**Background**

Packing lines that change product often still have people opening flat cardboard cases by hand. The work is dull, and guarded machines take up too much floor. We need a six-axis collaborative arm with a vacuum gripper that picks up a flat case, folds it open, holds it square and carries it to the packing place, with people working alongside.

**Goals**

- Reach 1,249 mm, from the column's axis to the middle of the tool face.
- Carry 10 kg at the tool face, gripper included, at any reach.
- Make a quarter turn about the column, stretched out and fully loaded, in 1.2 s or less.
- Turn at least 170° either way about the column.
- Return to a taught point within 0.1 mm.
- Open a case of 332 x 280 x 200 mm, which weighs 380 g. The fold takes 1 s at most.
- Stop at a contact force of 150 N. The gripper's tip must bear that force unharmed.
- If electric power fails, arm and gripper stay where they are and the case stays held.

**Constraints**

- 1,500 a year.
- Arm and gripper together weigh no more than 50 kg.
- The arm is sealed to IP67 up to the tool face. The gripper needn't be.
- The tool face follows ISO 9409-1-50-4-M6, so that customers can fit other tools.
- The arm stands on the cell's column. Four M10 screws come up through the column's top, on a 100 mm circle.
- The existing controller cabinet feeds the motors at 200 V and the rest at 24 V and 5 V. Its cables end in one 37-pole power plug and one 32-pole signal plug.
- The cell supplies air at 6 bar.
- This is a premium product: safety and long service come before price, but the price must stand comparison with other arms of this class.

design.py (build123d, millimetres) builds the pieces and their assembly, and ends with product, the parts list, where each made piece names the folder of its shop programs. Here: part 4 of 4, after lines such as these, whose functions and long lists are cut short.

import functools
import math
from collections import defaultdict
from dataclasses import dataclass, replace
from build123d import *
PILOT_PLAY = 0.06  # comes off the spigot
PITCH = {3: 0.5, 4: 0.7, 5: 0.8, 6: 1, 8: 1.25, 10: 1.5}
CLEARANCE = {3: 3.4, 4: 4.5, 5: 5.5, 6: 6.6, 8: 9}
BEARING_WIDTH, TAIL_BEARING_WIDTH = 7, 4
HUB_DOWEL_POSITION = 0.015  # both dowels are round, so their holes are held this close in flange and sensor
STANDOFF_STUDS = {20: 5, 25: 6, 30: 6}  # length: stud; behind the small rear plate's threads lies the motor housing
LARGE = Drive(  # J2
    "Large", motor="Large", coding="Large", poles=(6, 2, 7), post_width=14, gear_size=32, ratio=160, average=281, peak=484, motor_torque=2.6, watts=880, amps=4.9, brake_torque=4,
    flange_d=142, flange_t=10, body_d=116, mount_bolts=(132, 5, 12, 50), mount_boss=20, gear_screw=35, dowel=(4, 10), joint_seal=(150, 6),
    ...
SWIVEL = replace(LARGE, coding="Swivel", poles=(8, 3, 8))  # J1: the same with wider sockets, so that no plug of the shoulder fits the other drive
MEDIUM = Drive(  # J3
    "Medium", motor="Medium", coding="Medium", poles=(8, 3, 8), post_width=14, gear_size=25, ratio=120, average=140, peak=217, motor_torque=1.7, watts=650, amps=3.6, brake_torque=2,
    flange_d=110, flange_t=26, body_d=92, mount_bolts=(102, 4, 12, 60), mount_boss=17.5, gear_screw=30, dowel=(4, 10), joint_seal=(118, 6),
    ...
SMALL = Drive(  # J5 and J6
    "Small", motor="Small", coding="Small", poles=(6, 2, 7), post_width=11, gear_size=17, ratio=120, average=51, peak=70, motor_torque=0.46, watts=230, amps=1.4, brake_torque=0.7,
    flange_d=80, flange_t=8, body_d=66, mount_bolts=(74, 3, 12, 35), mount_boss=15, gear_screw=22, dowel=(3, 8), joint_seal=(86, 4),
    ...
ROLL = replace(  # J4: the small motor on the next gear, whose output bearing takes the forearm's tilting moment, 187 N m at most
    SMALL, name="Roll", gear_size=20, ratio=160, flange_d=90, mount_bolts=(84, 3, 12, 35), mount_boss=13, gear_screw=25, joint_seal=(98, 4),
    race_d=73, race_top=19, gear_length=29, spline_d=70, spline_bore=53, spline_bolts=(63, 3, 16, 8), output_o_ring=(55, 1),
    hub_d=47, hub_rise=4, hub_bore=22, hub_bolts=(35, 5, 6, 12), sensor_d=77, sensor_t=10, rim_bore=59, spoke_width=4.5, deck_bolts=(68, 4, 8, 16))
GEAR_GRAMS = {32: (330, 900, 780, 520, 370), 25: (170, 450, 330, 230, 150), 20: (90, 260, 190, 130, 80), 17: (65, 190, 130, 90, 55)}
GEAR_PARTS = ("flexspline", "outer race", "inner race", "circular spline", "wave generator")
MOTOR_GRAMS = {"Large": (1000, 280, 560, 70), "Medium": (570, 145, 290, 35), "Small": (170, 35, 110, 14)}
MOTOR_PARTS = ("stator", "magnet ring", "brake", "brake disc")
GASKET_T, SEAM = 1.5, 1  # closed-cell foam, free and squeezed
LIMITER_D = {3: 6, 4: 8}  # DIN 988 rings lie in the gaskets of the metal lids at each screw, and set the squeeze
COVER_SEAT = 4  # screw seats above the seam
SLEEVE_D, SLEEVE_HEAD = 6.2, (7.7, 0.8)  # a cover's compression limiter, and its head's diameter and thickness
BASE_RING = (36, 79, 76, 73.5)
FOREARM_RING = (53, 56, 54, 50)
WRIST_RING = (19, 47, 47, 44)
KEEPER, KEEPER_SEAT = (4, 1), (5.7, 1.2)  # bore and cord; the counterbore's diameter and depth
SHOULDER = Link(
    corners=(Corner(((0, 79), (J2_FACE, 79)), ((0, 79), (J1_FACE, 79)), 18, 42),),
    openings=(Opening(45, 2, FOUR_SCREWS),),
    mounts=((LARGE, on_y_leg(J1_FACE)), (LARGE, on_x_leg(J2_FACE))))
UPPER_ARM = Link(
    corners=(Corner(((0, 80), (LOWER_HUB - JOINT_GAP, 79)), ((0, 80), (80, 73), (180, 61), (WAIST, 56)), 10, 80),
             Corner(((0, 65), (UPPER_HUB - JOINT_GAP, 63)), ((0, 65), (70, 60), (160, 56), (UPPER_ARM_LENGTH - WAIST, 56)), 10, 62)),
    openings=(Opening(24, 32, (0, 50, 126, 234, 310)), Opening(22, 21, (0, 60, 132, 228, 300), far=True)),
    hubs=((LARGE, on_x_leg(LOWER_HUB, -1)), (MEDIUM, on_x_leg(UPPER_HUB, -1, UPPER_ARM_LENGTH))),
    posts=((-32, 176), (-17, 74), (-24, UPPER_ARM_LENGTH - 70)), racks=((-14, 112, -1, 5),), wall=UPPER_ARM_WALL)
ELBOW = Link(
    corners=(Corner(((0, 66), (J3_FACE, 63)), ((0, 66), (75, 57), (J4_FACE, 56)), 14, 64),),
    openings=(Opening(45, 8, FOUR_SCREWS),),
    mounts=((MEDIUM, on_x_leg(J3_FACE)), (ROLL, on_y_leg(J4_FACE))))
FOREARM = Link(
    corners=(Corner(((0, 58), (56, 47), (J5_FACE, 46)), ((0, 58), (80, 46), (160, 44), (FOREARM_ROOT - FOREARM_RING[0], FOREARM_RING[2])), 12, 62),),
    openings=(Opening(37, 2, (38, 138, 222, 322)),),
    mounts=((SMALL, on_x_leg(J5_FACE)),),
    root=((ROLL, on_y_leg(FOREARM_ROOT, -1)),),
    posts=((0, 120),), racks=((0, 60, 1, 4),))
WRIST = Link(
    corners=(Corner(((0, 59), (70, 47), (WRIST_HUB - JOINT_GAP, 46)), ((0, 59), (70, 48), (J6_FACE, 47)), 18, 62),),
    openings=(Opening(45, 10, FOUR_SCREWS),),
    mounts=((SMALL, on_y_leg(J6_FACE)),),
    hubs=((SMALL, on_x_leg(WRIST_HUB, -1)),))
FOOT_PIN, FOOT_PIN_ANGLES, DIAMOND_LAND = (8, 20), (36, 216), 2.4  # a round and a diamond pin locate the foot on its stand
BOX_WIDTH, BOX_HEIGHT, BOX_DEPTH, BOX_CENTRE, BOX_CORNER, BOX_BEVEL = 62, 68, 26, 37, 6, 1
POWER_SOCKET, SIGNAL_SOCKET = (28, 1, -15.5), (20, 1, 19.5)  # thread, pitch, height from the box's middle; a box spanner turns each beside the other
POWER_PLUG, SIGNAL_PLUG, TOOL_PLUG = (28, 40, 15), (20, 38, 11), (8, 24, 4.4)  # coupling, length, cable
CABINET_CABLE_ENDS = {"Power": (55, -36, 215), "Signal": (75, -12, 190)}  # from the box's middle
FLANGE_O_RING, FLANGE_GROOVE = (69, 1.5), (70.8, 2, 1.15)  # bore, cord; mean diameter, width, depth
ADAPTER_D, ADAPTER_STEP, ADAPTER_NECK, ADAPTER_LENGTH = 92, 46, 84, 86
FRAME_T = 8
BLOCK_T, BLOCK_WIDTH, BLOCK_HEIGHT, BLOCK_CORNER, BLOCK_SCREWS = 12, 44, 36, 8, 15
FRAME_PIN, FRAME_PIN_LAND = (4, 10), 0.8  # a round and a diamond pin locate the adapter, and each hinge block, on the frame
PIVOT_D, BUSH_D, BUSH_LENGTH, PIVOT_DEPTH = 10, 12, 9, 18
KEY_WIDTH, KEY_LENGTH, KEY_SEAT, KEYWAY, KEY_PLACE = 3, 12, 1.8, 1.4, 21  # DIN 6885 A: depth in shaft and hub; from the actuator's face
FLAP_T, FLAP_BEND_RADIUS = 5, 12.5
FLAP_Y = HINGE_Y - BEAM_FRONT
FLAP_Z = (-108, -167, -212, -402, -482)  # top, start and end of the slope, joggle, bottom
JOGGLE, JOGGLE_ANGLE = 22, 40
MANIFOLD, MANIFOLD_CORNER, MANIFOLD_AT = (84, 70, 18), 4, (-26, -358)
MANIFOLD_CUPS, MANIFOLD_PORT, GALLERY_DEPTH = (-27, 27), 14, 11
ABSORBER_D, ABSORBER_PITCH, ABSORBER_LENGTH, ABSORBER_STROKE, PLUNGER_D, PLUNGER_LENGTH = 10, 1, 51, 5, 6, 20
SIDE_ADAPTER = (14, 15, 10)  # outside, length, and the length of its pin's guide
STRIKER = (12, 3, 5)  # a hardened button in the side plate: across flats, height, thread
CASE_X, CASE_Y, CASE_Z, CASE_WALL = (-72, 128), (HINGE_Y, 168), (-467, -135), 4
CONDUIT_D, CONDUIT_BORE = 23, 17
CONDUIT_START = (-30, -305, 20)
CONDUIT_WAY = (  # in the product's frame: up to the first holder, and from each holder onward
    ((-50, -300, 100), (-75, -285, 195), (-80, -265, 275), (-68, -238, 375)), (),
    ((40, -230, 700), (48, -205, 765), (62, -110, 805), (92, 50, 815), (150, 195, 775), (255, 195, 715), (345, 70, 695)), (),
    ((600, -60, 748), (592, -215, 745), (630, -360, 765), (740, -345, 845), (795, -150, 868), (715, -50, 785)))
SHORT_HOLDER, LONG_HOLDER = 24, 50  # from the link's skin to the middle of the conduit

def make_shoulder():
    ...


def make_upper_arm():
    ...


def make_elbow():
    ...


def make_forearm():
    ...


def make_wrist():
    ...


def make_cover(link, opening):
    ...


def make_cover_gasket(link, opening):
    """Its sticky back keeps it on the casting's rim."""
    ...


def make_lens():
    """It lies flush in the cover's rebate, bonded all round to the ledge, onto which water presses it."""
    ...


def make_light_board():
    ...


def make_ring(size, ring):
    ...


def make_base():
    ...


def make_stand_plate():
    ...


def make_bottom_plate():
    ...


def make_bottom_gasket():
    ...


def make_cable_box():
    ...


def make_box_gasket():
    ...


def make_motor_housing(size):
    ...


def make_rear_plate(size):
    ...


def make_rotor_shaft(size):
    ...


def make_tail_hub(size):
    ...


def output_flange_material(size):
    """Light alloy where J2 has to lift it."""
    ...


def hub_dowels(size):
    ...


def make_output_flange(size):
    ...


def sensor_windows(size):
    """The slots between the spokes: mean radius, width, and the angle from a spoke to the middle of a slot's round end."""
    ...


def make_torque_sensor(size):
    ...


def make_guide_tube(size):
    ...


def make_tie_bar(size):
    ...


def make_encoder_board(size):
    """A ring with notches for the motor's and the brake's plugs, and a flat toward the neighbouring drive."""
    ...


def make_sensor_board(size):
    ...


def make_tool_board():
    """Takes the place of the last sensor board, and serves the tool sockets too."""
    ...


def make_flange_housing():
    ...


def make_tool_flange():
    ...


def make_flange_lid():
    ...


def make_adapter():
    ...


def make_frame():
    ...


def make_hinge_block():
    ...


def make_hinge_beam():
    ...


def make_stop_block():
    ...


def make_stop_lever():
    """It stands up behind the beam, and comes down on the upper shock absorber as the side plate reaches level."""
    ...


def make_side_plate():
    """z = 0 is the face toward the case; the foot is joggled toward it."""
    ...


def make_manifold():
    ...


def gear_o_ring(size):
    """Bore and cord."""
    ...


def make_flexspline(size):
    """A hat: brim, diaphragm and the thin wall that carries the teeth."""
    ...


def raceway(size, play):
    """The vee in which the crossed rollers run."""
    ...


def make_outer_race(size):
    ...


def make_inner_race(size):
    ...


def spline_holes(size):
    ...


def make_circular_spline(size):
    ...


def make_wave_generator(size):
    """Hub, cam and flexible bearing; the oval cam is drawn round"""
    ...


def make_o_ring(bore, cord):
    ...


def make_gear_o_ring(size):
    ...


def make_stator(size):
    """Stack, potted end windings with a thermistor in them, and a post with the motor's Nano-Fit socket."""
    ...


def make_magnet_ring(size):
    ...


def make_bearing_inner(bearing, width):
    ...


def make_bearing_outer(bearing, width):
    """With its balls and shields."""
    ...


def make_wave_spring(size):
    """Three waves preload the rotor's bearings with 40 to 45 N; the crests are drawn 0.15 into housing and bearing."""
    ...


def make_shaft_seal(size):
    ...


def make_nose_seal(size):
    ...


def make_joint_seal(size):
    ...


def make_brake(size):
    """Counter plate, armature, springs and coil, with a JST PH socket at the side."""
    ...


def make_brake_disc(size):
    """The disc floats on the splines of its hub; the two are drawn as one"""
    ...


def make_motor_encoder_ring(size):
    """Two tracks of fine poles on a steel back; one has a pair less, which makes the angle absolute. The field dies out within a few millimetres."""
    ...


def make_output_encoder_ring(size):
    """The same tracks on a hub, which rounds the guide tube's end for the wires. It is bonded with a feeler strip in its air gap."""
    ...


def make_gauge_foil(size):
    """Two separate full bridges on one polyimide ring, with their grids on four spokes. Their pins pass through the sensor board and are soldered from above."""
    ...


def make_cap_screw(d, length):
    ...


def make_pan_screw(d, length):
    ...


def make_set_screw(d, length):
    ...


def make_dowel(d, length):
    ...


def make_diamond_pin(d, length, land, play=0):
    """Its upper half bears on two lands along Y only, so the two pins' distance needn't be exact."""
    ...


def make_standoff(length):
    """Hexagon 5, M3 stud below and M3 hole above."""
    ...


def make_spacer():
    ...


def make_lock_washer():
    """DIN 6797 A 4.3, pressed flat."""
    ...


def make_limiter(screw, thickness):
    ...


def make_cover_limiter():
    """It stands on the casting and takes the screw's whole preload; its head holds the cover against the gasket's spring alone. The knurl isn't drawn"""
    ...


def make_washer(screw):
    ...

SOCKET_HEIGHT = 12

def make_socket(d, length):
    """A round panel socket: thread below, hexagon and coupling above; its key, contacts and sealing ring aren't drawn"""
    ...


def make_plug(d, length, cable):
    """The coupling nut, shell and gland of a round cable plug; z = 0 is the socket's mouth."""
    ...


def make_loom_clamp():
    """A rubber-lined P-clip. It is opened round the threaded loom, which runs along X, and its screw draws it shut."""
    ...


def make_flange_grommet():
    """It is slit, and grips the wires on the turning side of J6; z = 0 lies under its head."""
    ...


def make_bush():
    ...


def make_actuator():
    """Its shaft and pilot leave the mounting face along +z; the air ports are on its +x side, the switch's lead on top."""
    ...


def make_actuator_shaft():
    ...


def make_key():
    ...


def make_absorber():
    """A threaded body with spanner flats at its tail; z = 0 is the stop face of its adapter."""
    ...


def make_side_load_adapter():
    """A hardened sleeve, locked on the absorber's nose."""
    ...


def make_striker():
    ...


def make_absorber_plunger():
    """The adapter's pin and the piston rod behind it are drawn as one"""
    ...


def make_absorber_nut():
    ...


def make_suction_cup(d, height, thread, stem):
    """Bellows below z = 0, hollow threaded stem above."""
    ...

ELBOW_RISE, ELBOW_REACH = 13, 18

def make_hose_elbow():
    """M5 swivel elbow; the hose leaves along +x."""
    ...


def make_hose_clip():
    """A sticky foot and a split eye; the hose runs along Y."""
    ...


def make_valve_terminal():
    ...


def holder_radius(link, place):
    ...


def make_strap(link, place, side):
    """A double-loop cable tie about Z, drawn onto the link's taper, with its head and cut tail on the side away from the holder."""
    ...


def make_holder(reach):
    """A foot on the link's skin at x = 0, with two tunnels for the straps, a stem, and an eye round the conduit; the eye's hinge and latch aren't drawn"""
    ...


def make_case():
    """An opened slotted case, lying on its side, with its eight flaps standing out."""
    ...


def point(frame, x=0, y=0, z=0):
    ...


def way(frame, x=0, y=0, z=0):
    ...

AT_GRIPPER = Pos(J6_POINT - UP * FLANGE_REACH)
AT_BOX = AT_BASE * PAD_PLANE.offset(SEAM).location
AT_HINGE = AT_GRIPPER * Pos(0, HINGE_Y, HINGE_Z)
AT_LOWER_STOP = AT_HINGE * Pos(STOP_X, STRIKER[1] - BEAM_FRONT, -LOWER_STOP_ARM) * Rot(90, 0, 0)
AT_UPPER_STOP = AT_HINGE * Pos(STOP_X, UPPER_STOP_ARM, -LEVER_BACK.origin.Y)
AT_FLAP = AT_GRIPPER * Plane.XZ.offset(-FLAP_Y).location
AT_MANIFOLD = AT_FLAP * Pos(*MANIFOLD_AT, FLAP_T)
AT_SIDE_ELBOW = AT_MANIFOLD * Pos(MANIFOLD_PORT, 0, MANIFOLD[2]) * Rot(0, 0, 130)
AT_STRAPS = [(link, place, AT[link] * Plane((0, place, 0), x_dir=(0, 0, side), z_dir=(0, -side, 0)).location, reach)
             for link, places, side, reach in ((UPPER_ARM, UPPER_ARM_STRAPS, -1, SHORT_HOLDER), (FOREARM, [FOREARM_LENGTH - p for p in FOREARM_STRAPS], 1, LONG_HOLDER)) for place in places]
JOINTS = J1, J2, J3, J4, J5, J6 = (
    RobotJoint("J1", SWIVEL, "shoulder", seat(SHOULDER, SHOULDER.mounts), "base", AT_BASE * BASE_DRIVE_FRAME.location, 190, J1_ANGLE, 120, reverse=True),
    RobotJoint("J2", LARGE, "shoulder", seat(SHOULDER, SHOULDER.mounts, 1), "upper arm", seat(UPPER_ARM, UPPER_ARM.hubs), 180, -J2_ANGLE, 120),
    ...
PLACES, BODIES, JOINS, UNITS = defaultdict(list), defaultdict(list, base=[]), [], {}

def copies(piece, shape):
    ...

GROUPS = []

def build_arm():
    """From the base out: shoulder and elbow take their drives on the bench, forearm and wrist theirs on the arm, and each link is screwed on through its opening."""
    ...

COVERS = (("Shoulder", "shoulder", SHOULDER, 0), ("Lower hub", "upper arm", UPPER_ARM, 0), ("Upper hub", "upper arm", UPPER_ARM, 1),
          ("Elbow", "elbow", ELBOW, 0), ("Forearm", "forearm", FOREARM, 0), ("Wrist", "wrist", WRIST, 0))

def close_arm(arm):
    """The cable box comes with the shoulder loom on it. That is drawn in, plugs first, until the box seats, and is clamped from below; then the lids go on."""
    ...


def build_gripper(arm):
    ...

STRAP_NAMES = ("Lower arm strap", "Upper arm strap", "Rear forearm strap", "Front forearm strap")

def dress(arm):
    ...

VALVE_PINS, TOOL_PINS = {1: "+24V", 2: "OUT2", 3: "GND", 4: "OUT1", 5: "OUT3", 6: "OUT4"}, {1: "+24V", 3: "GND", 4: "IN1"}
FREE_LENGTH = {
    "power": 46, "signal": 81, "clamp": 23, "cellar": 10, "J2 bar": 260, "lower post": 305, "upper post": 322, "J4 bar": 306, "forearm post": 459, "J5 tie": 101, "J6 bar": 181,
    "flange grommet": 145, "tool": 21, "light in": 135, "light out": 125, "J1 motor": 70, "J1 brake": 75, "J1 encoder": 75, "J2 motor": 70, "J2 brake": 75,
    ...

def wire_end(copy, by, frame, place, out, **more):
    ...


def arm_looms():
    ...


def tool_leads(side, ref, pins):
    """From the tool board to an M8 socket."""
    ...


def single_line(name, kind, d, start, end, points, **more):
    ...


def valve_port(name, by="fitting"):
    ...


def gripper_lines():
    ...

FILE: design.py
def cabinet_cables():
    """The first stretch of the two cables to the controller; "M40" and "M17" stand for the connectors' couplings of 28 and 20"""
    lines = []
    for name, by, plug, socket in (("Power", "M40 37", POWER_PLUG, POWER_SOCKET), ("Signal", "M17 32", SIGNAL_PLUG, SIGNAL_SOCKET)):
        start = wire_end(f"{name} socket-1", by, AT_BOX, (0, socket[2], BOX_DEPTH + SOCKET_HEIGHT + plug[1]), (0, 0, 1), drawn=f"{name} plug-1")
        end = {"by": "open", "at": point(AT_BOX, *CABINET_CABLE_ENDS[name]), "out": way(AT_BOX, -0.8, 0.45, -1)}
        lines.append(single_line(f"{name} cable", "black screened robot cable", plug[2], start, end, []))
    return lines


def conduit():
    """The gripper's air comes from the cell in a corrugated conduit, with a loop round the elbow and one round the wrist."""
    eyes = [{"by": f"{'Short' if k < 2 else 'Long'} holder-{k % 2 + 1}", "at": point(frame, holder_radius(link, place) + reach), "along": way(frame, z=1)}
            for k, (link, place, frame, reach) in enumerate(AT_STRAPS)]
    via = ["cell"]
    for points, stop in zip(CONDUIT_WAY, ("eye 1", "eye 2", "eye 3", "eye 4", "valve")):
        via += [FREE_LENGTH[stop], *map(list, points), stop]
    # Both loops stand about 50 higher than the packing cycle needs, so that they last over the joints' whole ranges
    # Beyond its cut end the conduit hangs in a loose loop that takes up J1; here that end turns with the shoulder
    return {"name": "Air supply", "ends": {"cell": {"by": "open", "at": list(CONDUIT_START), "out": [-0.28, 0.05, 1], "body": "shoulder"}, "valve": valve_port("air")},
            "holds": {f"eye {k}": eye for k, eye in enumerate(eyes, 1)}, "runs": [{"via": via, "cover": f"conduit {CONDUIT_BORE}"}],
            "cables": [{"kind": "blue PU hose 8x6", "d": 8, "from": "cell", "to": "valve"}]}


def harnesses():
    return [*arm_looms(), tool_leads(1, "J2", VALVE_PINS), tool_leads(-1, "J3", TOOL_PINS), *gripper_lines(), *cabinet_cables(), conduit()]


# ================================================================ parts list
WHITE, GREEN, DARK = "#f1efe9", "#58a62b", "#26282b"


def made(name, material, finish):
    return {name: {"folder": name.lower().replace(" ", "_"), "material": material, "finish": finish}}


def bought(name, what, material, finish, **more):
    return {name: {"bought": what, "material": material, "finish": finish, **more}}


def thread(male, d, z0, z1, pitch=0, x=0, y=0):
    return {"male": male, "d": d, "pitch": pitch or PITCH[d], "from": [x, y, z0], "to": [x, y, z1]}


def gear_pieces(size):
    n, grams = size.name, dict(zip(GEAR_PARTS, GEAR_GRAMS[size.gear_size]))
    gear = f"strain wave reducer, hat type with crossed roller bearing, size {size.gear_size}, {size.ratio}:1"
    holes = spline_holes(size)
    return {
        **made(f"{n} motor housing", "aluminium 6061-T6", "aluminium"),
        **made(f"{n} rotor shaft", "alloy steel 42CrMo4", "steel"),
        **made(f"{n} output flange", output_flange_material(size), "steel" if size is LARGE else "aluminium"),
        **made(f"{n} torque sensor", "aluminium 7075-T6", "aluminium"),
        **made(f"{n} guide tube", "aluminium 6061-T6", "aluminium"),
        **made(f"{n} sensor board", "FR4", "green plastic"),
        **bought(f"{n} flexspline", gear, "steel", "steel", grams=grams["flexspline"]),
        **bought(f"{n} outer race", gear, "steel", "steel", grams=grams["outer race"]),
        **bought(f"{n} inner race", gear, "steel", "steel", grams=grams["inner race"]),
        **bought(f"{n} circular spline", gear, "steel", "blackened steel", grams=grams["circular spline"],
                 threads=[thread(False, holes.d, size.gear_top, size.gear_top - holes.depth, x=x, y=y) for x, y in holes.places]),
        **bought(f"{n} wave generator", gear, "steel", "steel", grams=grams["wave generator"]),
        **bought(f"{n} joint seal", "radial lip seal {} x {} x {}".format(size.flange_d, *size.joint_seal), "rubber NBR", "black rubber"),
        **bought(f"{n} gear O-ring", "ORING {}x{}".format(*gear_o_ring(size)), "rubber NBR", "black rubber"),
        **bought(f"{n} output O-ring", "ORING {}x{}".format(*size.output_o_ring), "rubber NBR", "black rubber"),
        **bought(f"{n} gauge foil", f"strain gauge foil {2 * sensor_windows(size)[0]:g}, two bridges of 1 kilohm, with solder pins", "polyimide", "#c8802a plastic", grams=1),
    }


def coded_pieces(size):
    n, grams = size.coding, dict(zip(MOTOR_PARTS, MOTOR_GRAMS[size.motor]))
    motor = f"frameless AC servo motor {size.stator[0]} x {size.stator[2]}, 200 V {size.watts} W, {size.motor_torque} N m, with thermistor, {size.poles[0]} contacts"
    brake = f"spring-applied brake 24 V, {size.brake_torque} N m, {size.poles[1]} contacts"
    return {
        **made(f"{n} encoder board", "FR4", "green plastic"),
        **bought(f"{n} stator", motor, "steel", "copper", grams=grams["stator"]),
        **bought(f"{n} magnet ring", motor, "steel", "nickel", grams=grams["magnet ring"]),
        **bought(f"{n} brake", brake, "steel", "blackened steel", grams=grams["brake"]),
        **bought(f"{n} brake disc", brake, "steel", "steel", grams=grams["brake disc"]),
    }


def motor_pieces(size):
    n = size.motor
    bearing = "BEARING 6804" if size is SMALL else "ball bearing {}, {} x {} x {}".format(*size.bearing, BEARING_WIDTH)
    tail_bearing = "shielded ball bearing {}, {} x {} x {}".format(*size.tail_bearing, TAIL_BEARING_WIDTH)
    _, outside, pairs, pole = size.code_ring
    code_ring = f"magnetic nonius code ring {outside} on steel, {pairs} and {pairs - 1} pole pairs, poles of {pole}"
    return {
        **made(f"{n} rear plate", "aluminium 6061-T6", "aluminium"),
        **made(f"{n} tail hub", "free-cutting steel 11SMnPb30", "blackened steel"),
        **bought(f"{n} bearing inner ring", bearing, "steel", "steel"),
        **bought(f"{n} bearing outer ring", bearing, "steel", "steel"),
        **bought(f"{n} tail bearing inner ring", tail_bearing, "steel", "steel"),
        **bought(f"{n} tail bearing outer ring", tail_bearing, "steel", "steel"),
        **bought(f"{n} wave spring", "wave washer for a bore of {}, strip {}, {} mm free".format(size.bearing[2], *size.spring), "spring steel", "blackened steel", flexible=True),
        **bought(f"{n} shaft seal", "radial lip seal {} x {} x {}".format(size.bearing[1], *size.shaft_seal), "rubber FKM", "brown rubber"),
        **bought(f"{n} nose seal", "radial lip seal {} x {} x {}".format(size.neck, *size.nose_seal), "rubber FKM", "brown rubber"),
        **bought(f"{n} motor encoder ring", code_ring, "steel", "blackened steel"),
        **bought(f"{n} output encoder ring", f"{code_ring}, with a hub of bore {size.tube[0]}", "steel", "blackened steel"),
    }


def standard_pieces():
    standards = {"Screw": "ISO4762", "Pan screw": "ISO7045", "Dowel": "ISO2338", "Washer": "ISO7089"}
    pieces = {name: {"bought": f"{standards[kind]} {size}"} for name in PLACES for kind, _, size in [name.rpartition(" ")] if kind in standards}
    for length, stud in STANDOFF_STUDS.items():
        pieces |= bought(f"Standoff {length}", f"hexagon standoff M3 x {length}, male and female, stud {stud}", "brass", "brass", threads=[thread(True, 3, 0, -stud), thread(False, 3, length, length - 7)])
    for screw, outside in LIMITER_D.items():
        pieces |= bought(f"Limiter {screw}", f"shim ring DIN 988, {screw} x {outside} x {SEAM}", "stainless steel 304", "stainless steel")
    pieces |= bought("Cover limiter", f"headed, knurled compression limiter {CLEARANCE[4]} x {SLEEVE_D} x {COVER_SEAT}", "brass", "nickel")
    return pieces | {"Tapping screw": {"bought": "TAPPING 2.9x9.5"}, "Set screw": {"bought": "ISO4026 M5x6"}, "Gallery plug": {"bought": "ISO4026 M8x8"}, "Pivot pin": {"bought": "ISO2338 10x30"},
                     "Absorber nut": {"bought": f"ISO4035 M{ABSORBER_D}x{ABSORBER_PITCH}"}}


def all_pieces():
    pieces = standard_pieces()
    actuator = "pneumatic rotary double vane actuator 100 degrees, 5 N m at 6 bar, with end switch"
    absorber = f"hydraulic shock absorber with side-load adapter and end stop, M{ABSORBER_D} x {ABSORBER_PITCH}, stroke {ABSORBER_STROKE}, 3 J from 0.05 m/s"
    for size in (SWIVEL, LARGE, MEDIUM, SMALL):
        pieces |= coded_pieces(size)
    for size in (LARGE, MEDIUM, SMALL):
        pieces |= motor_pieces(size)
    for size in (LARGE, MEDIUM, ROLL, SMALL):
        pieces |= gear_pieces(size)
    for name in ("Shoulder", "Upper arm", "Elbow", "Forearm", "Wrist"):
        pieces |= made(name, "aluminium A356", f"{WHITE} paint")
    for name, *_ in COVERS:
        pieces |= made(f"{name} cover", "PC-ABS V0", f"{WHITE} plastic") | made(f"{name} gasket", "foam", "black rubber")
    for name in ("Base ring", "Forearm ring", "Wrist ring"):
        pieces |= made(name, "aluminium 6061-T6", f"{GREEN} paint")
    for name in STRAP_NAMES:
        pieces |= bought(name, "double-loop cable tie 6 x 850", "PA6", "black plastic")
    for name, kind, (d, pitch, length), coupling in (("Power", "round connector, 37 poles, 250 V 8 A", (*POWER_SOCKET[:2], 5), 28),
                                                     ("Signal", "screened round connector, 32 poles, 3 A", (*SIGNAL_SOCKET[:2], 5), 20),
                                                     ("Valve", "M8 connector, 6 poles", (8, 1, 8), 8), ("Tool", "M8 connector, 4 poles", (8, 1, 8), 8)):
        pieces |= bought(f"{name} socket", f"sealed panel socket of a {kind}", "brass", "nickel", threads=[thread(True, d, 0, -length, pitch), thread(True, coupling, SOCKET_HEIGHT, 3, 1)])
        pieces |= bought(f"{name} plug", f"cable plug of a {kind}", "PA6", "black plastic", threads=[thread(False, coupling, -8, 0, 1)])
    return {
        **pieces,
        **made("Base", "aluminium A356", f"{DARK} paint"),
        **made("Stand plate", "aluminium 6061-T6", "aluminium"),
        **made("Bottom plate", "stainless steel 304", "stainless steel"),
        **made("Bottom gasket", "foam", "black rubber"),
        **made("Cable box", "aluminium 6061-T6", f"{DARK} paint"),
        **made("Box gasket", "foam", "black rubber"),
        **made("Lens", "PC", "#9ff0c8 plastic"),
        **made("Light board", "FR4", "green plastic"),
        **made("Tool board", "FR4", "green plastic"),
        **made("Large tie bar", "stainless steel 304", "black paint"),
        **made("Small tie bar", "stainless steel 304", "black paint"),
        **made("Flange housing", "aluminium 6061-T6", f"{DARK} paint"),
        **made("Tool flange", "aluminium 7075-T6", "aluminium"),
        **made("Flange lid", "stainless steel 304", "stainless steel"),
        **bought("Flange O-ring", "ORING {}x{}".format(*FLANGE_O_RING), "rubber NBR", "black rubber"),
        **made("Adapter", "aluminium 6061-T6", "aluminium"),
        **made("Frame", "aluminium 6061-T6", "aluminium"),
        **made("Hinge block", "aluminium 6061-T6", "aluminium"),
        **made("Hinge beam", "aluminium 6061-T6", "aluminium"),
        **made("Stop block", "aluminium 6061-T6", "aluminium"),
        **made("Stop lever", "steel C45", "zinc steel"),
        **made("Side plate", "aluminium 5052-H32", "aluminium"),
        **made("Manifold", "aluminium 6061-T6", "aluminium"),
        **bought("Diamond pin", "diamond locating pin {} x {}, hardened and ground".format(*FOOT_PIN), "steel", "steel"),
        **bought("Diamond pin 4x10", "diamond dowel pin {} x {}, shank r6, head {:g}, hardened and ground".format(*FRAME_PIN, FRAME_PIN[0] - PILOT_PLAY), "steel", "steel"),
        **bought("Loom clamp", "lined P-clip DIN 3016, 10 x 9", "steel", "zinc steel", grams=4),
        **bought("Flange grommet", "slit cable grommet 13 x 2.6", "rubber NBR", "black rubber"),
        **bought("Bush", "flanged plain bearing 10 x 12 x 9, PTFE lined", "phosphor bronze", "bronze"),
        **bought("Actuator", actuator, "aluminium", "dark grey paint", grams=390,
                 threads=[thread(False, 4, 0, -10, x=x) for x in (-BLOCK_SCREWS, BLOCK_SCREWS)]),
        **bought("Actuator shaft", actuator, "steel", "steel", grams=45),
        **bought("Key", f"parallel key DIN 6885 A {KEY_WIDTH} x {KEY_WIDTH} x {KEY_LENGTH}", "steel", "steel"),
        **bought("Shock absorber", absorber, "steel", "blackened steel", grams=21, threads=[thread(True, ABSORBER_D, -SIDE_ADAPTER[2], -ABSORBER_LENGTH, ABSORBER_PITCH)]),
        **bought("Side-load adapter", absorber, "steel", "blackened steel", grams=12, threads=[thread(False, ABSORBER_D, -SIDE_ADAPTER[1], -SIDE_ADAPTER[2], ABSORBER_PITCH)]),
        **bought("Absorber plunger", absorber, "steel", "steel", grams=4),
        **bought("Striker", "hardened rest button, hexagon {} x {}, stud M{}".format(*STRIKER), "steel", "blackened steel", threads=[thread(True, STRIKER[2], 0, -FLAP_T)]),
        **bought("Valve terminal", "valve terminal 24 V 3 W with two normally open air-saving vacuum ejectors and a throttled 5/3 valve, closed centre", "aluminium", "grey plastic", grams=300),
        **bought("Top cup", "bellows suction cup 50 with M10 stem", "TPU", "#2a48a8 plastic", grams=22, threads=[thread(True, 10, 0, FRAME_T), thread(False, 5, FRAME_T, 2)]),
        **bought("Side cup", "bellows suction cup 40 with M8 stem", "TPU", "#2a48a8 plastic", grams=14, threads=[thread(True, 8, 0, 9)]),
        **bought("Hose elbow", "push-in swivel elbow M5 for a hose of 6", "brass", "light grey plastic", grams=6, threads=[thread(True, 5, 0, -4)]),
        **bought("Hose clip", "self-adhesive clip for a hose of 6", "PA6", "light grey plastic"),
        **bought("Lock washer", "toothed lock washer DIN 6797 A 4.3", "stainless steel 304", "stainless steel"),
        **bought("Screw keeper", "ORING {}x{}".format(*KEEPER), "rubber NBR", "black rubber"),
        **bought("Spacer", "spacer 3.2 x 6 x 2", "PA6", "white plastic"),
        **bought("Short holder", "strap-on holder for a conduit of 23, low", "PA6", "black plastic"),
        **bought("Long holder", "strap-on holder for a conduit of 23, high", "PA6", "black plastic"),
        **bought("Case", "corrugated cardboard case 332 x 280 x 200", "card", "#9c7146 paint", grams=380, prop=True),
    }


if __name__ == "__main__":
    line = build_arm()
    close_arm(line)
    build_gripper(line)
    dress(line)

    assembly = Compound(children=[
        *copies("Base", make_base()),  # Base
        *copies("Stand plate", make_stand_plate()),  # Stand plate
        *copies("Bottom plate", make_bottom_plate()),  # Bottom plate
        *copies("Bottom gasket", make_bottom_gasket()),  # Bottom gasket
        *copies("Cable box", make_cable_box()),  # Cable box
        *copies("Box gasket", make_box_gasket()),  # Box gasket
        *copies("Loom clamp", make_loom_clamp()),  # Loom clamp
        *copies("Shoulder", make_shoulder()),  # Shoulder
        *copies("Upper arm", make_upper_arm()),  # Upper arm
        *copies("Elbow", make_elbow()),  # Elbow
        *copies("Forearm", make_forearm()),  # Forearm
        *copies("Wrist", make_wrist()),  # Wrist
        *copies("Flange housing", make_flange_housing()),  # Flange housing
        *copies("Tool flange", make_tool_flange()),  # Tool flange
        *copies("Flange lid", make_flange_lid()),  # Flange lid
        *copies("Flange O-ring", make_o_ring(*FLANGE_O_RING)),  # Flange O-ring
        *copies("Limiter 3", make_limiter(3, SEAM)),  # Limiter 3
        *copies("Limiter 4", make_limiter(4, SEAM)),  # Limiter 4
        *copies("Cover limiter", make_cover_limiter()),  # Cover limiter
        *copies("Flange grommet", make_flange_grommet()),  # Flange grommet
        *copies("Base ring", make_ring(LARGE, BASE_RING)),  # Base ring
        *copies("Forearm ring", make_ring(ROLL, FOREARM_RING)),  # Forearm ring
        *copies("Wrist ring", make_ring(SMALL, WRIST_RING)),  # Wrist ring
        *copies("Shoulder cover", make_cover(SHOULDER, SHOULDER.openings[0])),  # Shoulder cover
        *copies("Shoulder gasket", make_cover_gasket(SHOULDER, SHOULDER.openings[0])),  # Shoulder gasket
        *copies("Lower hub cover", make_cover(UPPER_ARM, UPPER_ARM.openings[0])),  # Lower hub cover
        *copies("Lower hub gasket", make_cover_gasket(UPPER_ARM, UPPER_ARM.openings[0])),  # Lower hub gasket
        *copies("Upper hub cover", make_cover(UPPER_ARM, UPPER_ARM.openings[1])),  # Upper hub cover
        *copies("Upper hub gasket", make_cover_gasket(UPPER_ARM, UPPER_ARM.openings[1])),  # Upper hub gasket
        *copies("Elbow cover", make_cover(ELBOW, ELBOW.openings[0])),  # Elbow cover
        *copies("Elbow gasket", make_cover_gasket(ELBOW, ELBOW.openings[0])),  # Elbow gasket
        *copies("Forearm cover", make_cover(FOREARM, FOREARM.openings[0])),  # Forearm cover
        *copies("Forearm gasket", make_cover_gasket(FOREARM, FOREARM.openings[0])),  # Forearm gasket
        *copies("Wrist cover", make_cover(WRIST, WRIST.openings[0])),  # Wrist cover
        *copies("Wrist gasket", make_cover_gasket(WRIST, WRIST.openings[0])),  # Wrist gasket
        *copies("Lens", make_lens()),  # Lens
        *copies("Light board", make_light_board()),  # Light board
        *copies("Tool board", make_tool_board()),  # Tool board
        *copies("Large motor housing", make_motor_housing(LARGE)),  # Large motor housing
        *copies("Large rear plate", make_rear_plate(LARGE)),  # Large rear plate
        *copies("Large rotor shaft", make_rotor_shaft(LARGE)),  # Large rotor shaft
        *copies("Large output flange", make_output_flange(LARGE)),  # Large output flange
        *copies("Large torque sensor", make_torque_sensor(LARGE)),  # Large torque sensor
        *copies("Large guide tube", make_guide_tube(LARGE)),  # Large guide tube
        *copies("Large encoder board", make_encoder_board(LARGE)),  # Large encoder board

        *copies("Large sensor board", make_sensor_board(LARGE)),  # Large sensor board
        *copies("Large tie bar", make_tie_bar(LARGE)),  # Large tie bar
        *copies("Large flexspline", make_flexspline(LARGE)),  # Large flexspline
        *copies("Large outer race", make_outer_race(LARGE)),  # Large outer race
        *copies("Large inner race", make_inner_race(LARGE)),  # Large inner race
        *copies("Large circular spline", make_circular_spline(LARGE)),  # Large circular spline
        *copies("Large wave generator", make_wave_generator(LARGE)),  # Large wave generator
        *copies("Large gear O-ring", make_gear_o_ring(LARGE)),  # Large gear O-ring
        *copies("Large output O-ring", make_o_ring(*LARGE.output_o_ring)),  # Large output O-ring
        *copies("Large stator", make_stator(LARGE)),  # Large stator
        *copies("Large magnet ring", make_magnet_ring(LARGE)),  # Large magnet ring
        *copies("Large brake", make_brake(LARGE)),  # Large brake
        *copies("Large brake disc", make_brake_disc(LARGE)),  # Large brake disc
        *copies("Large bearing inner ring", make_bearing_inner(LARGE.bearing, BEARING_WIDTH)),  # Large bearing inner ring
        *copies("Large bearing outer ring", make_bearing_outer(LARGE.bearing, BEARING_WIDTH)),  # Large bearing outer ring
        *copies("Large wave spring", make_wave_spring(LARGE)),  # Large wave spring
        *copies("Large tail hub", make_tail_hub(LARGE)),  # Large tail hub
        *copies("Large tail bearing inner ring", make_bearing_inner(LARGE.tail_bearing, TAIL_BEARING_WIDTH)),  # Large tail bearing inner ring
        *copies("Large tail bearing outer ring", make_bearing_outer(LARGE.tail_bearing, TAIL_BEARING_WIDTH)),  # Large tail bearing outer ring
        *copies("Large nose seal", make_nose_seal(LARGE)),  # Large nose seal
        *copies("Large shaft seal", make_shaft_seal(LARGE)),  # Large shaft seal
        *copies("Large joint seal", make_joint_seal(LARGE)),  # Large joint seal
        *copies("Large motor encoder ring", make_motor_encoder_ring(LARGE)),  # Large motor encoder ring
        *copies("Large output encoder ring", make_output_encoder_ring(LARGE)),  # Large output encoder ring
        *copies("Large gauge foil", make_gauge_foil(LARGE)),  # Large gauge foil
        *copies("Swivel stator", make_stator(SWIVEL)),  # Swivel stator
        *copies("Swivel magnet ring", make_magnet_ring(SWIVEL)),  # Swivel magnet ring
        *copies("Swivel brake", make_brake(SWIVEL)),  # Swivel brake
        *copies("Swivel brake disc", make_brake_disc(SWIVEL)),  # Swivel brake disc
        *copies("Swivel encoder board", make_encoder_board(SWIVEL)),  # Swivel encoder board
        *copies("Medium motor housing", make_motor_housing(MEDIUM)),  # Medium motor housing
        *copies("Medium rear plate", make_rear_plate(MEDIUM)),  # Medium rear plate
        *copies("Medium rotor shaft", make_rotor_shaft(MEDIUM)),  # Medium rotor shaft
        *copies("Medium output flange", make_output_flange(MEDIUM)),  # Medium output flange
        *copies("Medium torque sensor", make_torque_sensor(MEDIUM)),  # Medium torque sensor
        *copies("Medium guide tube", make_guide_tube(MEDIUM)),  # Medium guide tube
        *copies("Medium encoder board", make_encoder_board(MEDIUM)),  # Medium encoder board
        *copies("Medium sensor board", make_sensor_board(MEDIUM)),  # Medium sensor board
        *copies("Medium flexspline", make_flexspline(MEDIUM)),  # Medium flexspline
        *copies("Medium outer race", make_outer_race(MEDIUM)),  # Medium outer race
        *copies("Medium inner race", make_inner_race(MEDIUM)),  # Medium inner race
        *copies("Medium circular spline", make_circular_spline(MEDIUM)),  # Medium circular spline
        *copies("Medium wave generator", make_wave_generator(MEDIUM)),  # Medium wave generator
        *copies("Medium gear O-ring", make_gear_o_ring(MEDIUM)),  # Medium gear O-ring
        *copies("Medium output O-ring", make_o_ring(*MEDIUM.output_o_ring)),  # Medium output O-ring
        *copies("Medium stator", make_stator(MEDIUM)),  # Medium stator
        *copies("Medium magnet ring", make_magnet_ring(MEDIUM)),  # Medium magnet ring
        *copies("Medium brake", make_brake(MEDIUM)),  # Medium brake
        *copies("Medium brake disc", make_brake_disc(MEDIUM)),  # Medium brake disc
        *copies("Medium bearing inner ring", make_bearing_inner(MEDIUM.bearing, BEARING_WIDTH)),  # Medium bearing inner ring
        *copies("Medium bearing outer ring", make_bearing_outer(MEDIUM.bearing, BEARING_WIDTH)),  # Medium bearing outer ring
        *copies("Medium wave spring", make_wave_spring(MEDIUM)),  # Medium wave spring
        *copies("Medium tail hub", make_tail_hub(MEDIUM)),  # Medium tail hub
        *copies("Medium tail bearing inner ring", make_bearing_inner(MEDIUM.tail_bearing, TAIL_BEARING_WIDTH)),  # Medium tail bearing inner ring
        *copies("Medium tail bearing outer ring", make_bearing_outer(MEDIUM.tail_bearing, TAIL_BEARING_WIDTH)),  # Medium tail bearing outer ring
        *copies("Medium nose seal", make_nose_seal(MEDIUM)),  # Medium nose seal
        *copies("Medium shaft seal", make_shaft_seal(MEDIUM)),  # Medium shaft seal
        *copies("Medium joint seal", make_joint_seal(MEDIUM)),  # Medium joint seal
        *copies("Medium motor encoder ring", make_motor_encoder_ring(MEDIUM)),  # Medium motor encoder ring
        *copies("Medium output encoder ring", make_output_encoder_ring(MEDIUM)),  # Medium output encoder ring
        *copies("Medium gauge foil", make_gauge_foil(MEDIUM)),  # Medium gauge foil
        *copies("Small motor housing", make_motor_housing(SMALL)),  # Small motor housing
        *copies("Small rear plate", make_rear_plate(SMALL)),  # Small rear plate
        *copies("Small rotor shaft", make_rotor_shaft(SMALL)),  # Small rotor shaft
        *copies("Small output flange", make_output_flange(SMALL)),  # Small output flange
        *copies("Small torque sensor", make_torque_sensor(SMALL)),  # Small torque sensor
        *copies("Small guide tube", make_guide_tube(SMALL)),  # Small guide tube
        *copies("Small encoder board", make_encoder_board(SMALL)),  # Small encoder board
        *copies("Small sensor board", make_sensor_board(SMALL)),  # Small sensor board
        *copies("Small tie bar", make_tie_bar(SMALL)),  # Small tie bar
        *copies("Small flexspline", make_flexspline(SMALL)),  # Small flexspline
        *copies("Small outer race", make_outer_race(SMALL)),  # Small outer race
        *copies("Small inner race", make_inner_race(SMALL)),  # Small inner race
        *copies("Small circular spline", make_circular_spline(SMALL)),  # Small circular spline
        *copies("Small wave generator", make_wave_generator(SMALL)),  # Small wave generator
        *copies("Small gear O-ring", make_gear_o_ring(SMALL)),  # Small gear O-ring
        *copies("Small output O-ring", make_o_ring(*SMALL.output_o_ring)),  # Small output O-ring
        *copies("Small stator", make_stator(SMALL)),  # Small stator
        *copies("Small magnet ring", make_magnet_ring(SMALL)),  # Small magnet ring
        *copies("Small brake", make_brake(SMALL)),  # Small brake
        *copies("Small brake disc", make_brake_disc(SMALL)),  # Small brake disc
        *copies("Small bearing inner ring", make_bearing_inner(SMALL.bearing, BEARING_WIDTH)),  # Small bearing inner ring
        *copies("Small bearing outer ring", make_bearing_outer(SMALL.bearing, BEARING_WIDTH)),  # Small bearing outer ring
        *copies("Small wave spring", make_wave_spring(SMALL)),  # Small wave spring
        *copies("Small tail hub", make_tail_hub(SMALL)),  # Small tail hub
        *copies("Small tail bearing inner ring", make_bearing_inner(SMALL.tail_bearing, TAIL_BEARING_WIDTH)),  # Small tail bearing inner ring
        *copies("Small tail bearing outer ring", make_bearing_outer(SMALL.tail_bearing, TAIL_BEARING_WIDTH)),  # Small tail bearing outer ring
        *copies("Small nose seal", make_nose_seal(SMALL)),  # Small nose seal
        *copies("Small shaft seal", make_shaft_seal(SMALL)),  # Small shaft seal
        *copies("Small joint seal", make_joint_seal(SMALL)),  # Small joint seal
        *copies("Small motor encoder ring", make_motor_encoder_ring(SMALL)),  # Small motor encoder ring
        *copies("Small output encoder ring", make_output_encoder_ring(SMALL)),  # Small output encoder ring
        *copies("Small gauge foil", make_gauge_foil(SMALL)),  # Small gauge foil
        *copies("Roll motor housing", make_motor_housing(ROLL)),  # Roll motor housing
        *copies("Roll rotor shaft", make_rotor_shaft(ROLL)),  # Roll rotor shaft
        *copies("Roll output flange", make_output_flange(ROLL)),  # Roll output flange
        *copies("Roll torque sensor", make_torque_sensor(ROLL)),  # Roll torque sensor
        *copies("Roll guide tube", make_guide_tube(ROLL)),  # Roll guide tube
        *copies("Roll sensor board", make_sensor_board(ROLL)),  # Roll sensor board
        *copies("Roll flexspline", make_flexspline(ROLL)),  # Roll flexspline
        *copies("Roll outer race", make_outer_race(ROLL)),  # Roll outer race
        *copies("Roll inner race", make_inner_race(ROLL)),  # Roll inner race
        *copies("Roll circular spline", make_circular_spline(ROLL)),  # Roll circular spline
        *copies("Roll wave generator", make_wave_generator(ROLL)),  # Roll wave generator
        *copies("Roll gear O-ring", make_gear_o_ring(ROLL)),  # Roll gear O-ring
        *copies("Roll output O-ring", make_o_ring(*ROLL.output_o_ring)),  # Roll output O-ring
        *copies("Roll joint seal", make_joint_seal(ROLL)),  # Roll joint seal
        *copies("Roll gauge foil", make_gauge_foil(ROLL)),  # Roll gauge foil
        *copies("Adapter", make_adapter()),  # Adapter
        *copies("Frame", make_frame()),  # Frame
        *copies("Hinge block", make_hinge_block()),  # Hinge block
        *copies("Hinge beam", make_hinge_beam()),  # Hinge beam
        *copies("Side plate", make_side_plate()),  # Side plate
        *copies("Manifold", make_manifold()),  # Manifold
        *copies("Bush", make_bush()),  # Bush
        *copies("Actuator", make_actuator()),  # Actuator
        *copies("Actuator shaft", make_actuator_shaft()),  # Actuator shaft
        *copies("Key", make_key()),  # Key
        *copies("Stop block", make_stop_block()),  # Stop block
        *copies("Stop lever", make_stop_lever()),  # Stop lever
        *copies("Shock absorber", make_absorber()),  # Shock absorber
        *copies("Side-load adapter", make_side_load_adapter()),  # Side-load adapter
        *copies("Striker", make_striker()),  # Striker
        *copies("Absorber plunger", make_absorber_plunger()),  # Absorber plunger
        *copies("Absorber nut", make_absorber_nut()),  # Absorber nut
        *copies("Valve terminal", make_valve_terminal()),  # Valve terminal
        *copies("Hose elbow", make_hose_elbow()),  # Hose elbow
        *copies("Case", make_case()),  # Case
        *copies("Top cup", make_suction_cup(50, -ADAPTER_LENGTH - FRAME_T - CASE_Z[1], 10, FRAME_T)),  # Top cup
        *copies("Side cup", make_suction_cup(40, CASE_Y[0] - FLAP_Y, 8, FLAP_T + 8)),  # Side cup
        *copies("Power socket", make_socket(POWER_SOCKET[0], 5)),  # Power socket
        *copies("Signal socket", make_socket(SIGNAL_SOCKET[0], 5)),  # Signal socket
        *copies("Valve socket", make_socket(8, 8)),  # Valve socket
        *copies("Tool socket", make_socket(8, 8)),  # Tool socket
        *copies("Power plug", make_plug(*POWER_PLUG)),  # Power plug
        *copies("Signal plug", make_plug(*SIGNAL_PLUG)),  # Signal plug
        *copies("Valve plug", make_plug(*TOOL_PLUG)),  # Valve plug
        *copies("Tool plug", make_plug(*TOOL_PLUG)),  # Tool plug
        *copies("Short holder", make_holder(SHORT_HOLDER)),  # Short holder
        *copies("Long holder", make_holder(LONG_HOLDER)),  # Long holder
        *copies("Lower arm strap", make_strap(*AT_STRAPS[0][:2], -1)),  # Lower arm strap
        *copies("Upper arm strap", make_strap(*AT_STRAPS[1][:2], -1)),  # Upper arm strap
        *copies("Rear forearm strap", make_strap(*AT_STRAPS[2][:2], 1)),  # Rear forearm strap
        *copies("Front forearm strap", make_strap(*AT_STRAPS[3][:2], 1)),  # Front forearm strap
        *copies("Standoff 20", make_standoff(20)),  # Standoff 20
        *copies("Standoff 25", make_standoff(25)),  # Standoff 25
        *copies("Standoff 30", make_standoff(30)),  # Standoff 30
        *copies("Lock washer", make_lock_washer()),  # Lock washer
        *copies("Screw keeper", make_o_ring(*KEEPER)),  # Screw keeper
        *copies("Washer M4", make_washer(4)),  # Washer M4
        *copies("Washer M5", make_washer(5)),  # Washer M5
        *copies("Washer M6", make_washer(6)),  # Washer M6
        *copies("Spacer", make_spacer()),  # Spacer
        *copies("Hose clip", make_hose_clip()),  # Hose clip
        *copies("Pivot pin", make_dowel(PIVOT_D, 30)),  # Pivot pin
        *copies("Set screw", make_set_screw(5, 6)),  # Set screw
        *copies("Gallery plug", make_set_screw(8, 8)),  # Gallery plug
        *copies("Tapping screw", make_pan_screw(2.9, 9.5)),  # Tapping screw
        *copies("Dowel 3x8", make_dowel(3, 8)),  # Dowel 3x8
        *copies("Dowel 4x10", make_dowel(4, 10)),  # Dowel 4x10
        *copies("Dowel 6x14", make_dowel(6, 14)),  # Dowel 6x14
        *copies("Dowel 8x20", make_dowel(*FOOT_PIN)),  # Dowel 8x20
        *copies("Diamond pin", make_diamond_pin(*FOOT_PIN, DIAMOND_LAND)),  # Diamond pin
        *copies("Diamond pin 4x10", make_diamond_pin(*FRAME_PIN, FRAME_PIN_LAND, PILOT_PLAY)),  # Diamond pin 4x10
        *copies("Pan screw M3x6", make_pan_screw(3, 6)),  # Pan screw M3x6
        *copies("Pan screw M3x8", make_pan_screw(3, 8)),  # Pan screw M3x8
        *copies("Pan screw M3x10", make_pan_screw(3, 10)),  # Pan screw M3x10
        *copies("Screw M3x8", make_cap_screw(3, 8)),  # Screw M3x8
        *copies("Screw M3x12", make_cap_screw(3, 12)),  # Screw M3x12
        *copies("Screw M3x16", make_cap_screw(3, 16)),  # Screw M3x16
        *copies("Screw M3x20", make_cap_screw(3, 20)),  # Screw M3x20
        *copies("Screw M3x22", make_cap_screw(3, 22)),  # Screw M3x22
        *copies("Screw M3x25", make_cap_screw(3, 25)),  # Screw M3x25
        *copies("Screw M3x35", make_cap_screw(3, 35)),  # Screw M3x35
        *copies("Screw M4x8", make_cap_screw(4, 8)),  # Screw M4x8
        *copies("Screw M4x10", make_cap_screw(4, 10)),  # Screw M4x10
        *copies("Screw M4x12", make_cap_screw(4, 12)),  # Screw M4x12
        *copies("Screw M4x14", make_cap_screw(4, 14)),  # Screw M4x14
        *copies("Screw M4x16", make_cap_screw(4, 16)),  # Screw M4x16
        *copies("Screw M4x30", make_cap_screw(4, 30)),  # Screw M4x30
        *copies("Screw M4x60", make_cap_screw(4, 60)),  # Screw M4x60
        *copies("Screw M5x12", make_cap_screw(5, 12)),  # Screw M5x12
        *copies("Screw M5x16", make_cap_screw(5, 16)),  # Screw M5x16
        *copies("Screw M5x35", make_cap_screw(5, 35)),  # Screw M5x35
        *copies("Screw M5x50", make_cap_screw(5, 50)),  # Screw M5x50
        *copies("Screw M6x12", make_cap_screw(6, 12)),  # Screw M6x12
        *copies("Screw M6x16", make_cap_screw(6, 16)),  # Screw M6x16
        *copies("Screw M6x20", make_cap_screw(6, 20)),  # Screw M6x20
        *copies("Screw M8x16", make_cap_screw(8, 16)),  # Screw M8x16
        *copies("Screw M8x30", make_cap_screw(8, 30)),  # Screw M8x30
    ])

    product = {
        "name": "Six-axis collaborative arm, 10 kg, with case gripper",
        "yearly": 1500,
        "pieces": all_pieces(),
        "bodies": BODIES,
        "joins": JOINS,
        "tolerances": {f"{size.name} {piece}": {"features": [{"at": point(Pos(x, y, size.hub_top + depth)), "size": "H7", "position": HUB_DOWEL_POSITION} for x, y in hub_dowels(size)]}
                       for size in (LARGE, MEDIUM, ROLL, SMALL) for piece, depth in (("output flange", -2), ("torque sensor", 2))},
        "joints": [
            *({"name": j.name, "type": "hinge", "on": j.driven if j.reverse else j.carrier, "moves": j.carrier if j.reverse else j.driven,
               "at": point(j.fixed, z=raceway(j.size, 0)[1][1]), "axis": way(j.fixed, z=-1 if j.reverse else 1), "range": [-j.limit - j.angle, j.limit - j.angle]} for j in JOINTS),
            *({"name": f"{j.name} rotor", "type": "hinge", "on": j.carrier, "moves": f"{j.name} rotor", "at": point(j.fixed), "axis": way(j.fixed, z=1)} for j in JOINTS),
            {"name": "flap", "type": "hinge", "on": "flange", "moves": "flap", "at": point(AT_HINGE), "axis": [-1, 0, 0], "range": [0, 90]},
            *({"name": name, "type": "slide", "on": "flange", "moves": name, "at": point(place), "axis": way(place, z=1), "range": travel, **more}
              for name, place, travel, more in (("lower plunger", AT_LOWER_STOP, [0, ABSORBER_STROKE], {"after": {"flap": 45}}), ("upper plunger", AT_UPPER_STOP, [-ABSORBER_STROKE, 0], {}))),
        ],
        "stops": [{"joint": "flap", "at": 0, "between": ["Striker-1", "Side-load adapter-1"]}, {"joint": "flap", "at": 90, "between": ["Stop lever-1", "Side-load adapter-2"]}],
        "followers": [{"joint": "lower plunger", "between": ["Absorber plunger-1", "Striker-1"], "toward": 1},
                      {"joint": "upper plunger", "between": ["Absorber plunger-2", "Stop lever-1"], "toward": 1}],
        # With the flexspline held, the circular spline turns the way of the rotor, once in ratio + 1 turns.
        # The cam drives through both splines; "between" names the one on the link that moves
        "couples": [{"follows": f"{j.name} rotor", "drive": j.name, "ratio": j.size.ratio + 1, "between": [UNITS[j.name]["cam"], UNITS[j.name]["spline"]], "unit": True} for j in JOINTS],
        # The side plate has no brake: air holds it at either end, and the valve's closed centre where it stands if the 24 V fail.
        "drives": [
            *({"joint": j.name, "by": [UNITS[j.name]["stator"], UNITS[j.name]["magnets"]], "rated": j.size.rated, "peak": j.size.peak, "speed": j.speed, "brake": True} for j in JOINTS),
            {"joint": "flap", "by": ["Actuator-1", "Actuator shaft-1"], "rated": 5, "peak": 5, "speed": 180},
        ],
        # The arm's 10 kg include the gripper; here they count on top of it
        "tools": [{"on": "Tool flange-1", "at": point(AT_GRIPPER), "payload_kg": 10}],
        "harnesses": harnesses(),
        "order": GROUPS + line.steps,
        "show": [
            {"move": {"J2": -4, "J3": -16, "J5": -12}, "seconds": 0.7},
            {"move": {"J1": 100, "J2": -24, "J3": -30, "J5": -6, "J6": -90}, "seconds": 1.4},
            {"move": {"flap": 90}, "seconds": 0.7},
            {"move": {"flap": 0}, "seconds": 0.7},
            {"move": {"J1": -30, "J2": 10, "J3": -12, "J4": 60, "J5": 65, "J6": 45}, "seconds": 1.8},
            {"move": {"J1": 0, "J2": 0, "J3": 0, "J4": 0, "J5": 0, "J6": 0}, "seconds": 1.4},
        ],
        "stands": False,
        "mounted": ["Stand plate-1"],
        "spec": {
            "grams": 45000,  # the arm's 40 kg, and an estimated 5 kg of stand plate, gripper, holders and case
            "ip": 67,  # the arm, up to the tool flange
            "volts": 200,
            "loads": [{"on": "Tool flange-1", "newtons": 100, "way": [0, 0, -1], "at": point(AT_GRIPPER)},
                      {"on": "Side plate-1", "newtons": 150, "way": [0, 1, 0], "at": point(AT_FLAP, MANIFOLD_AT[0], FLAP_Z[4] + 5, FLAP_T - JOGGLE)}],  # the arm stops at a contact of 150 N
            "mates": [["Tool flange-1", "PCD 50"]],
            "flows": [{"of": "air", "bar": 0.8, "in": point(AT_MANIFOLD, x, 0, -FLAP_T - 4), "out": point(AT_SIDE_ELBOW, ELBOW_REACH - 2, 0, ELBOW_RISE), "bore": 2} for x in MANIFOLD_CUPS],
        },
    }
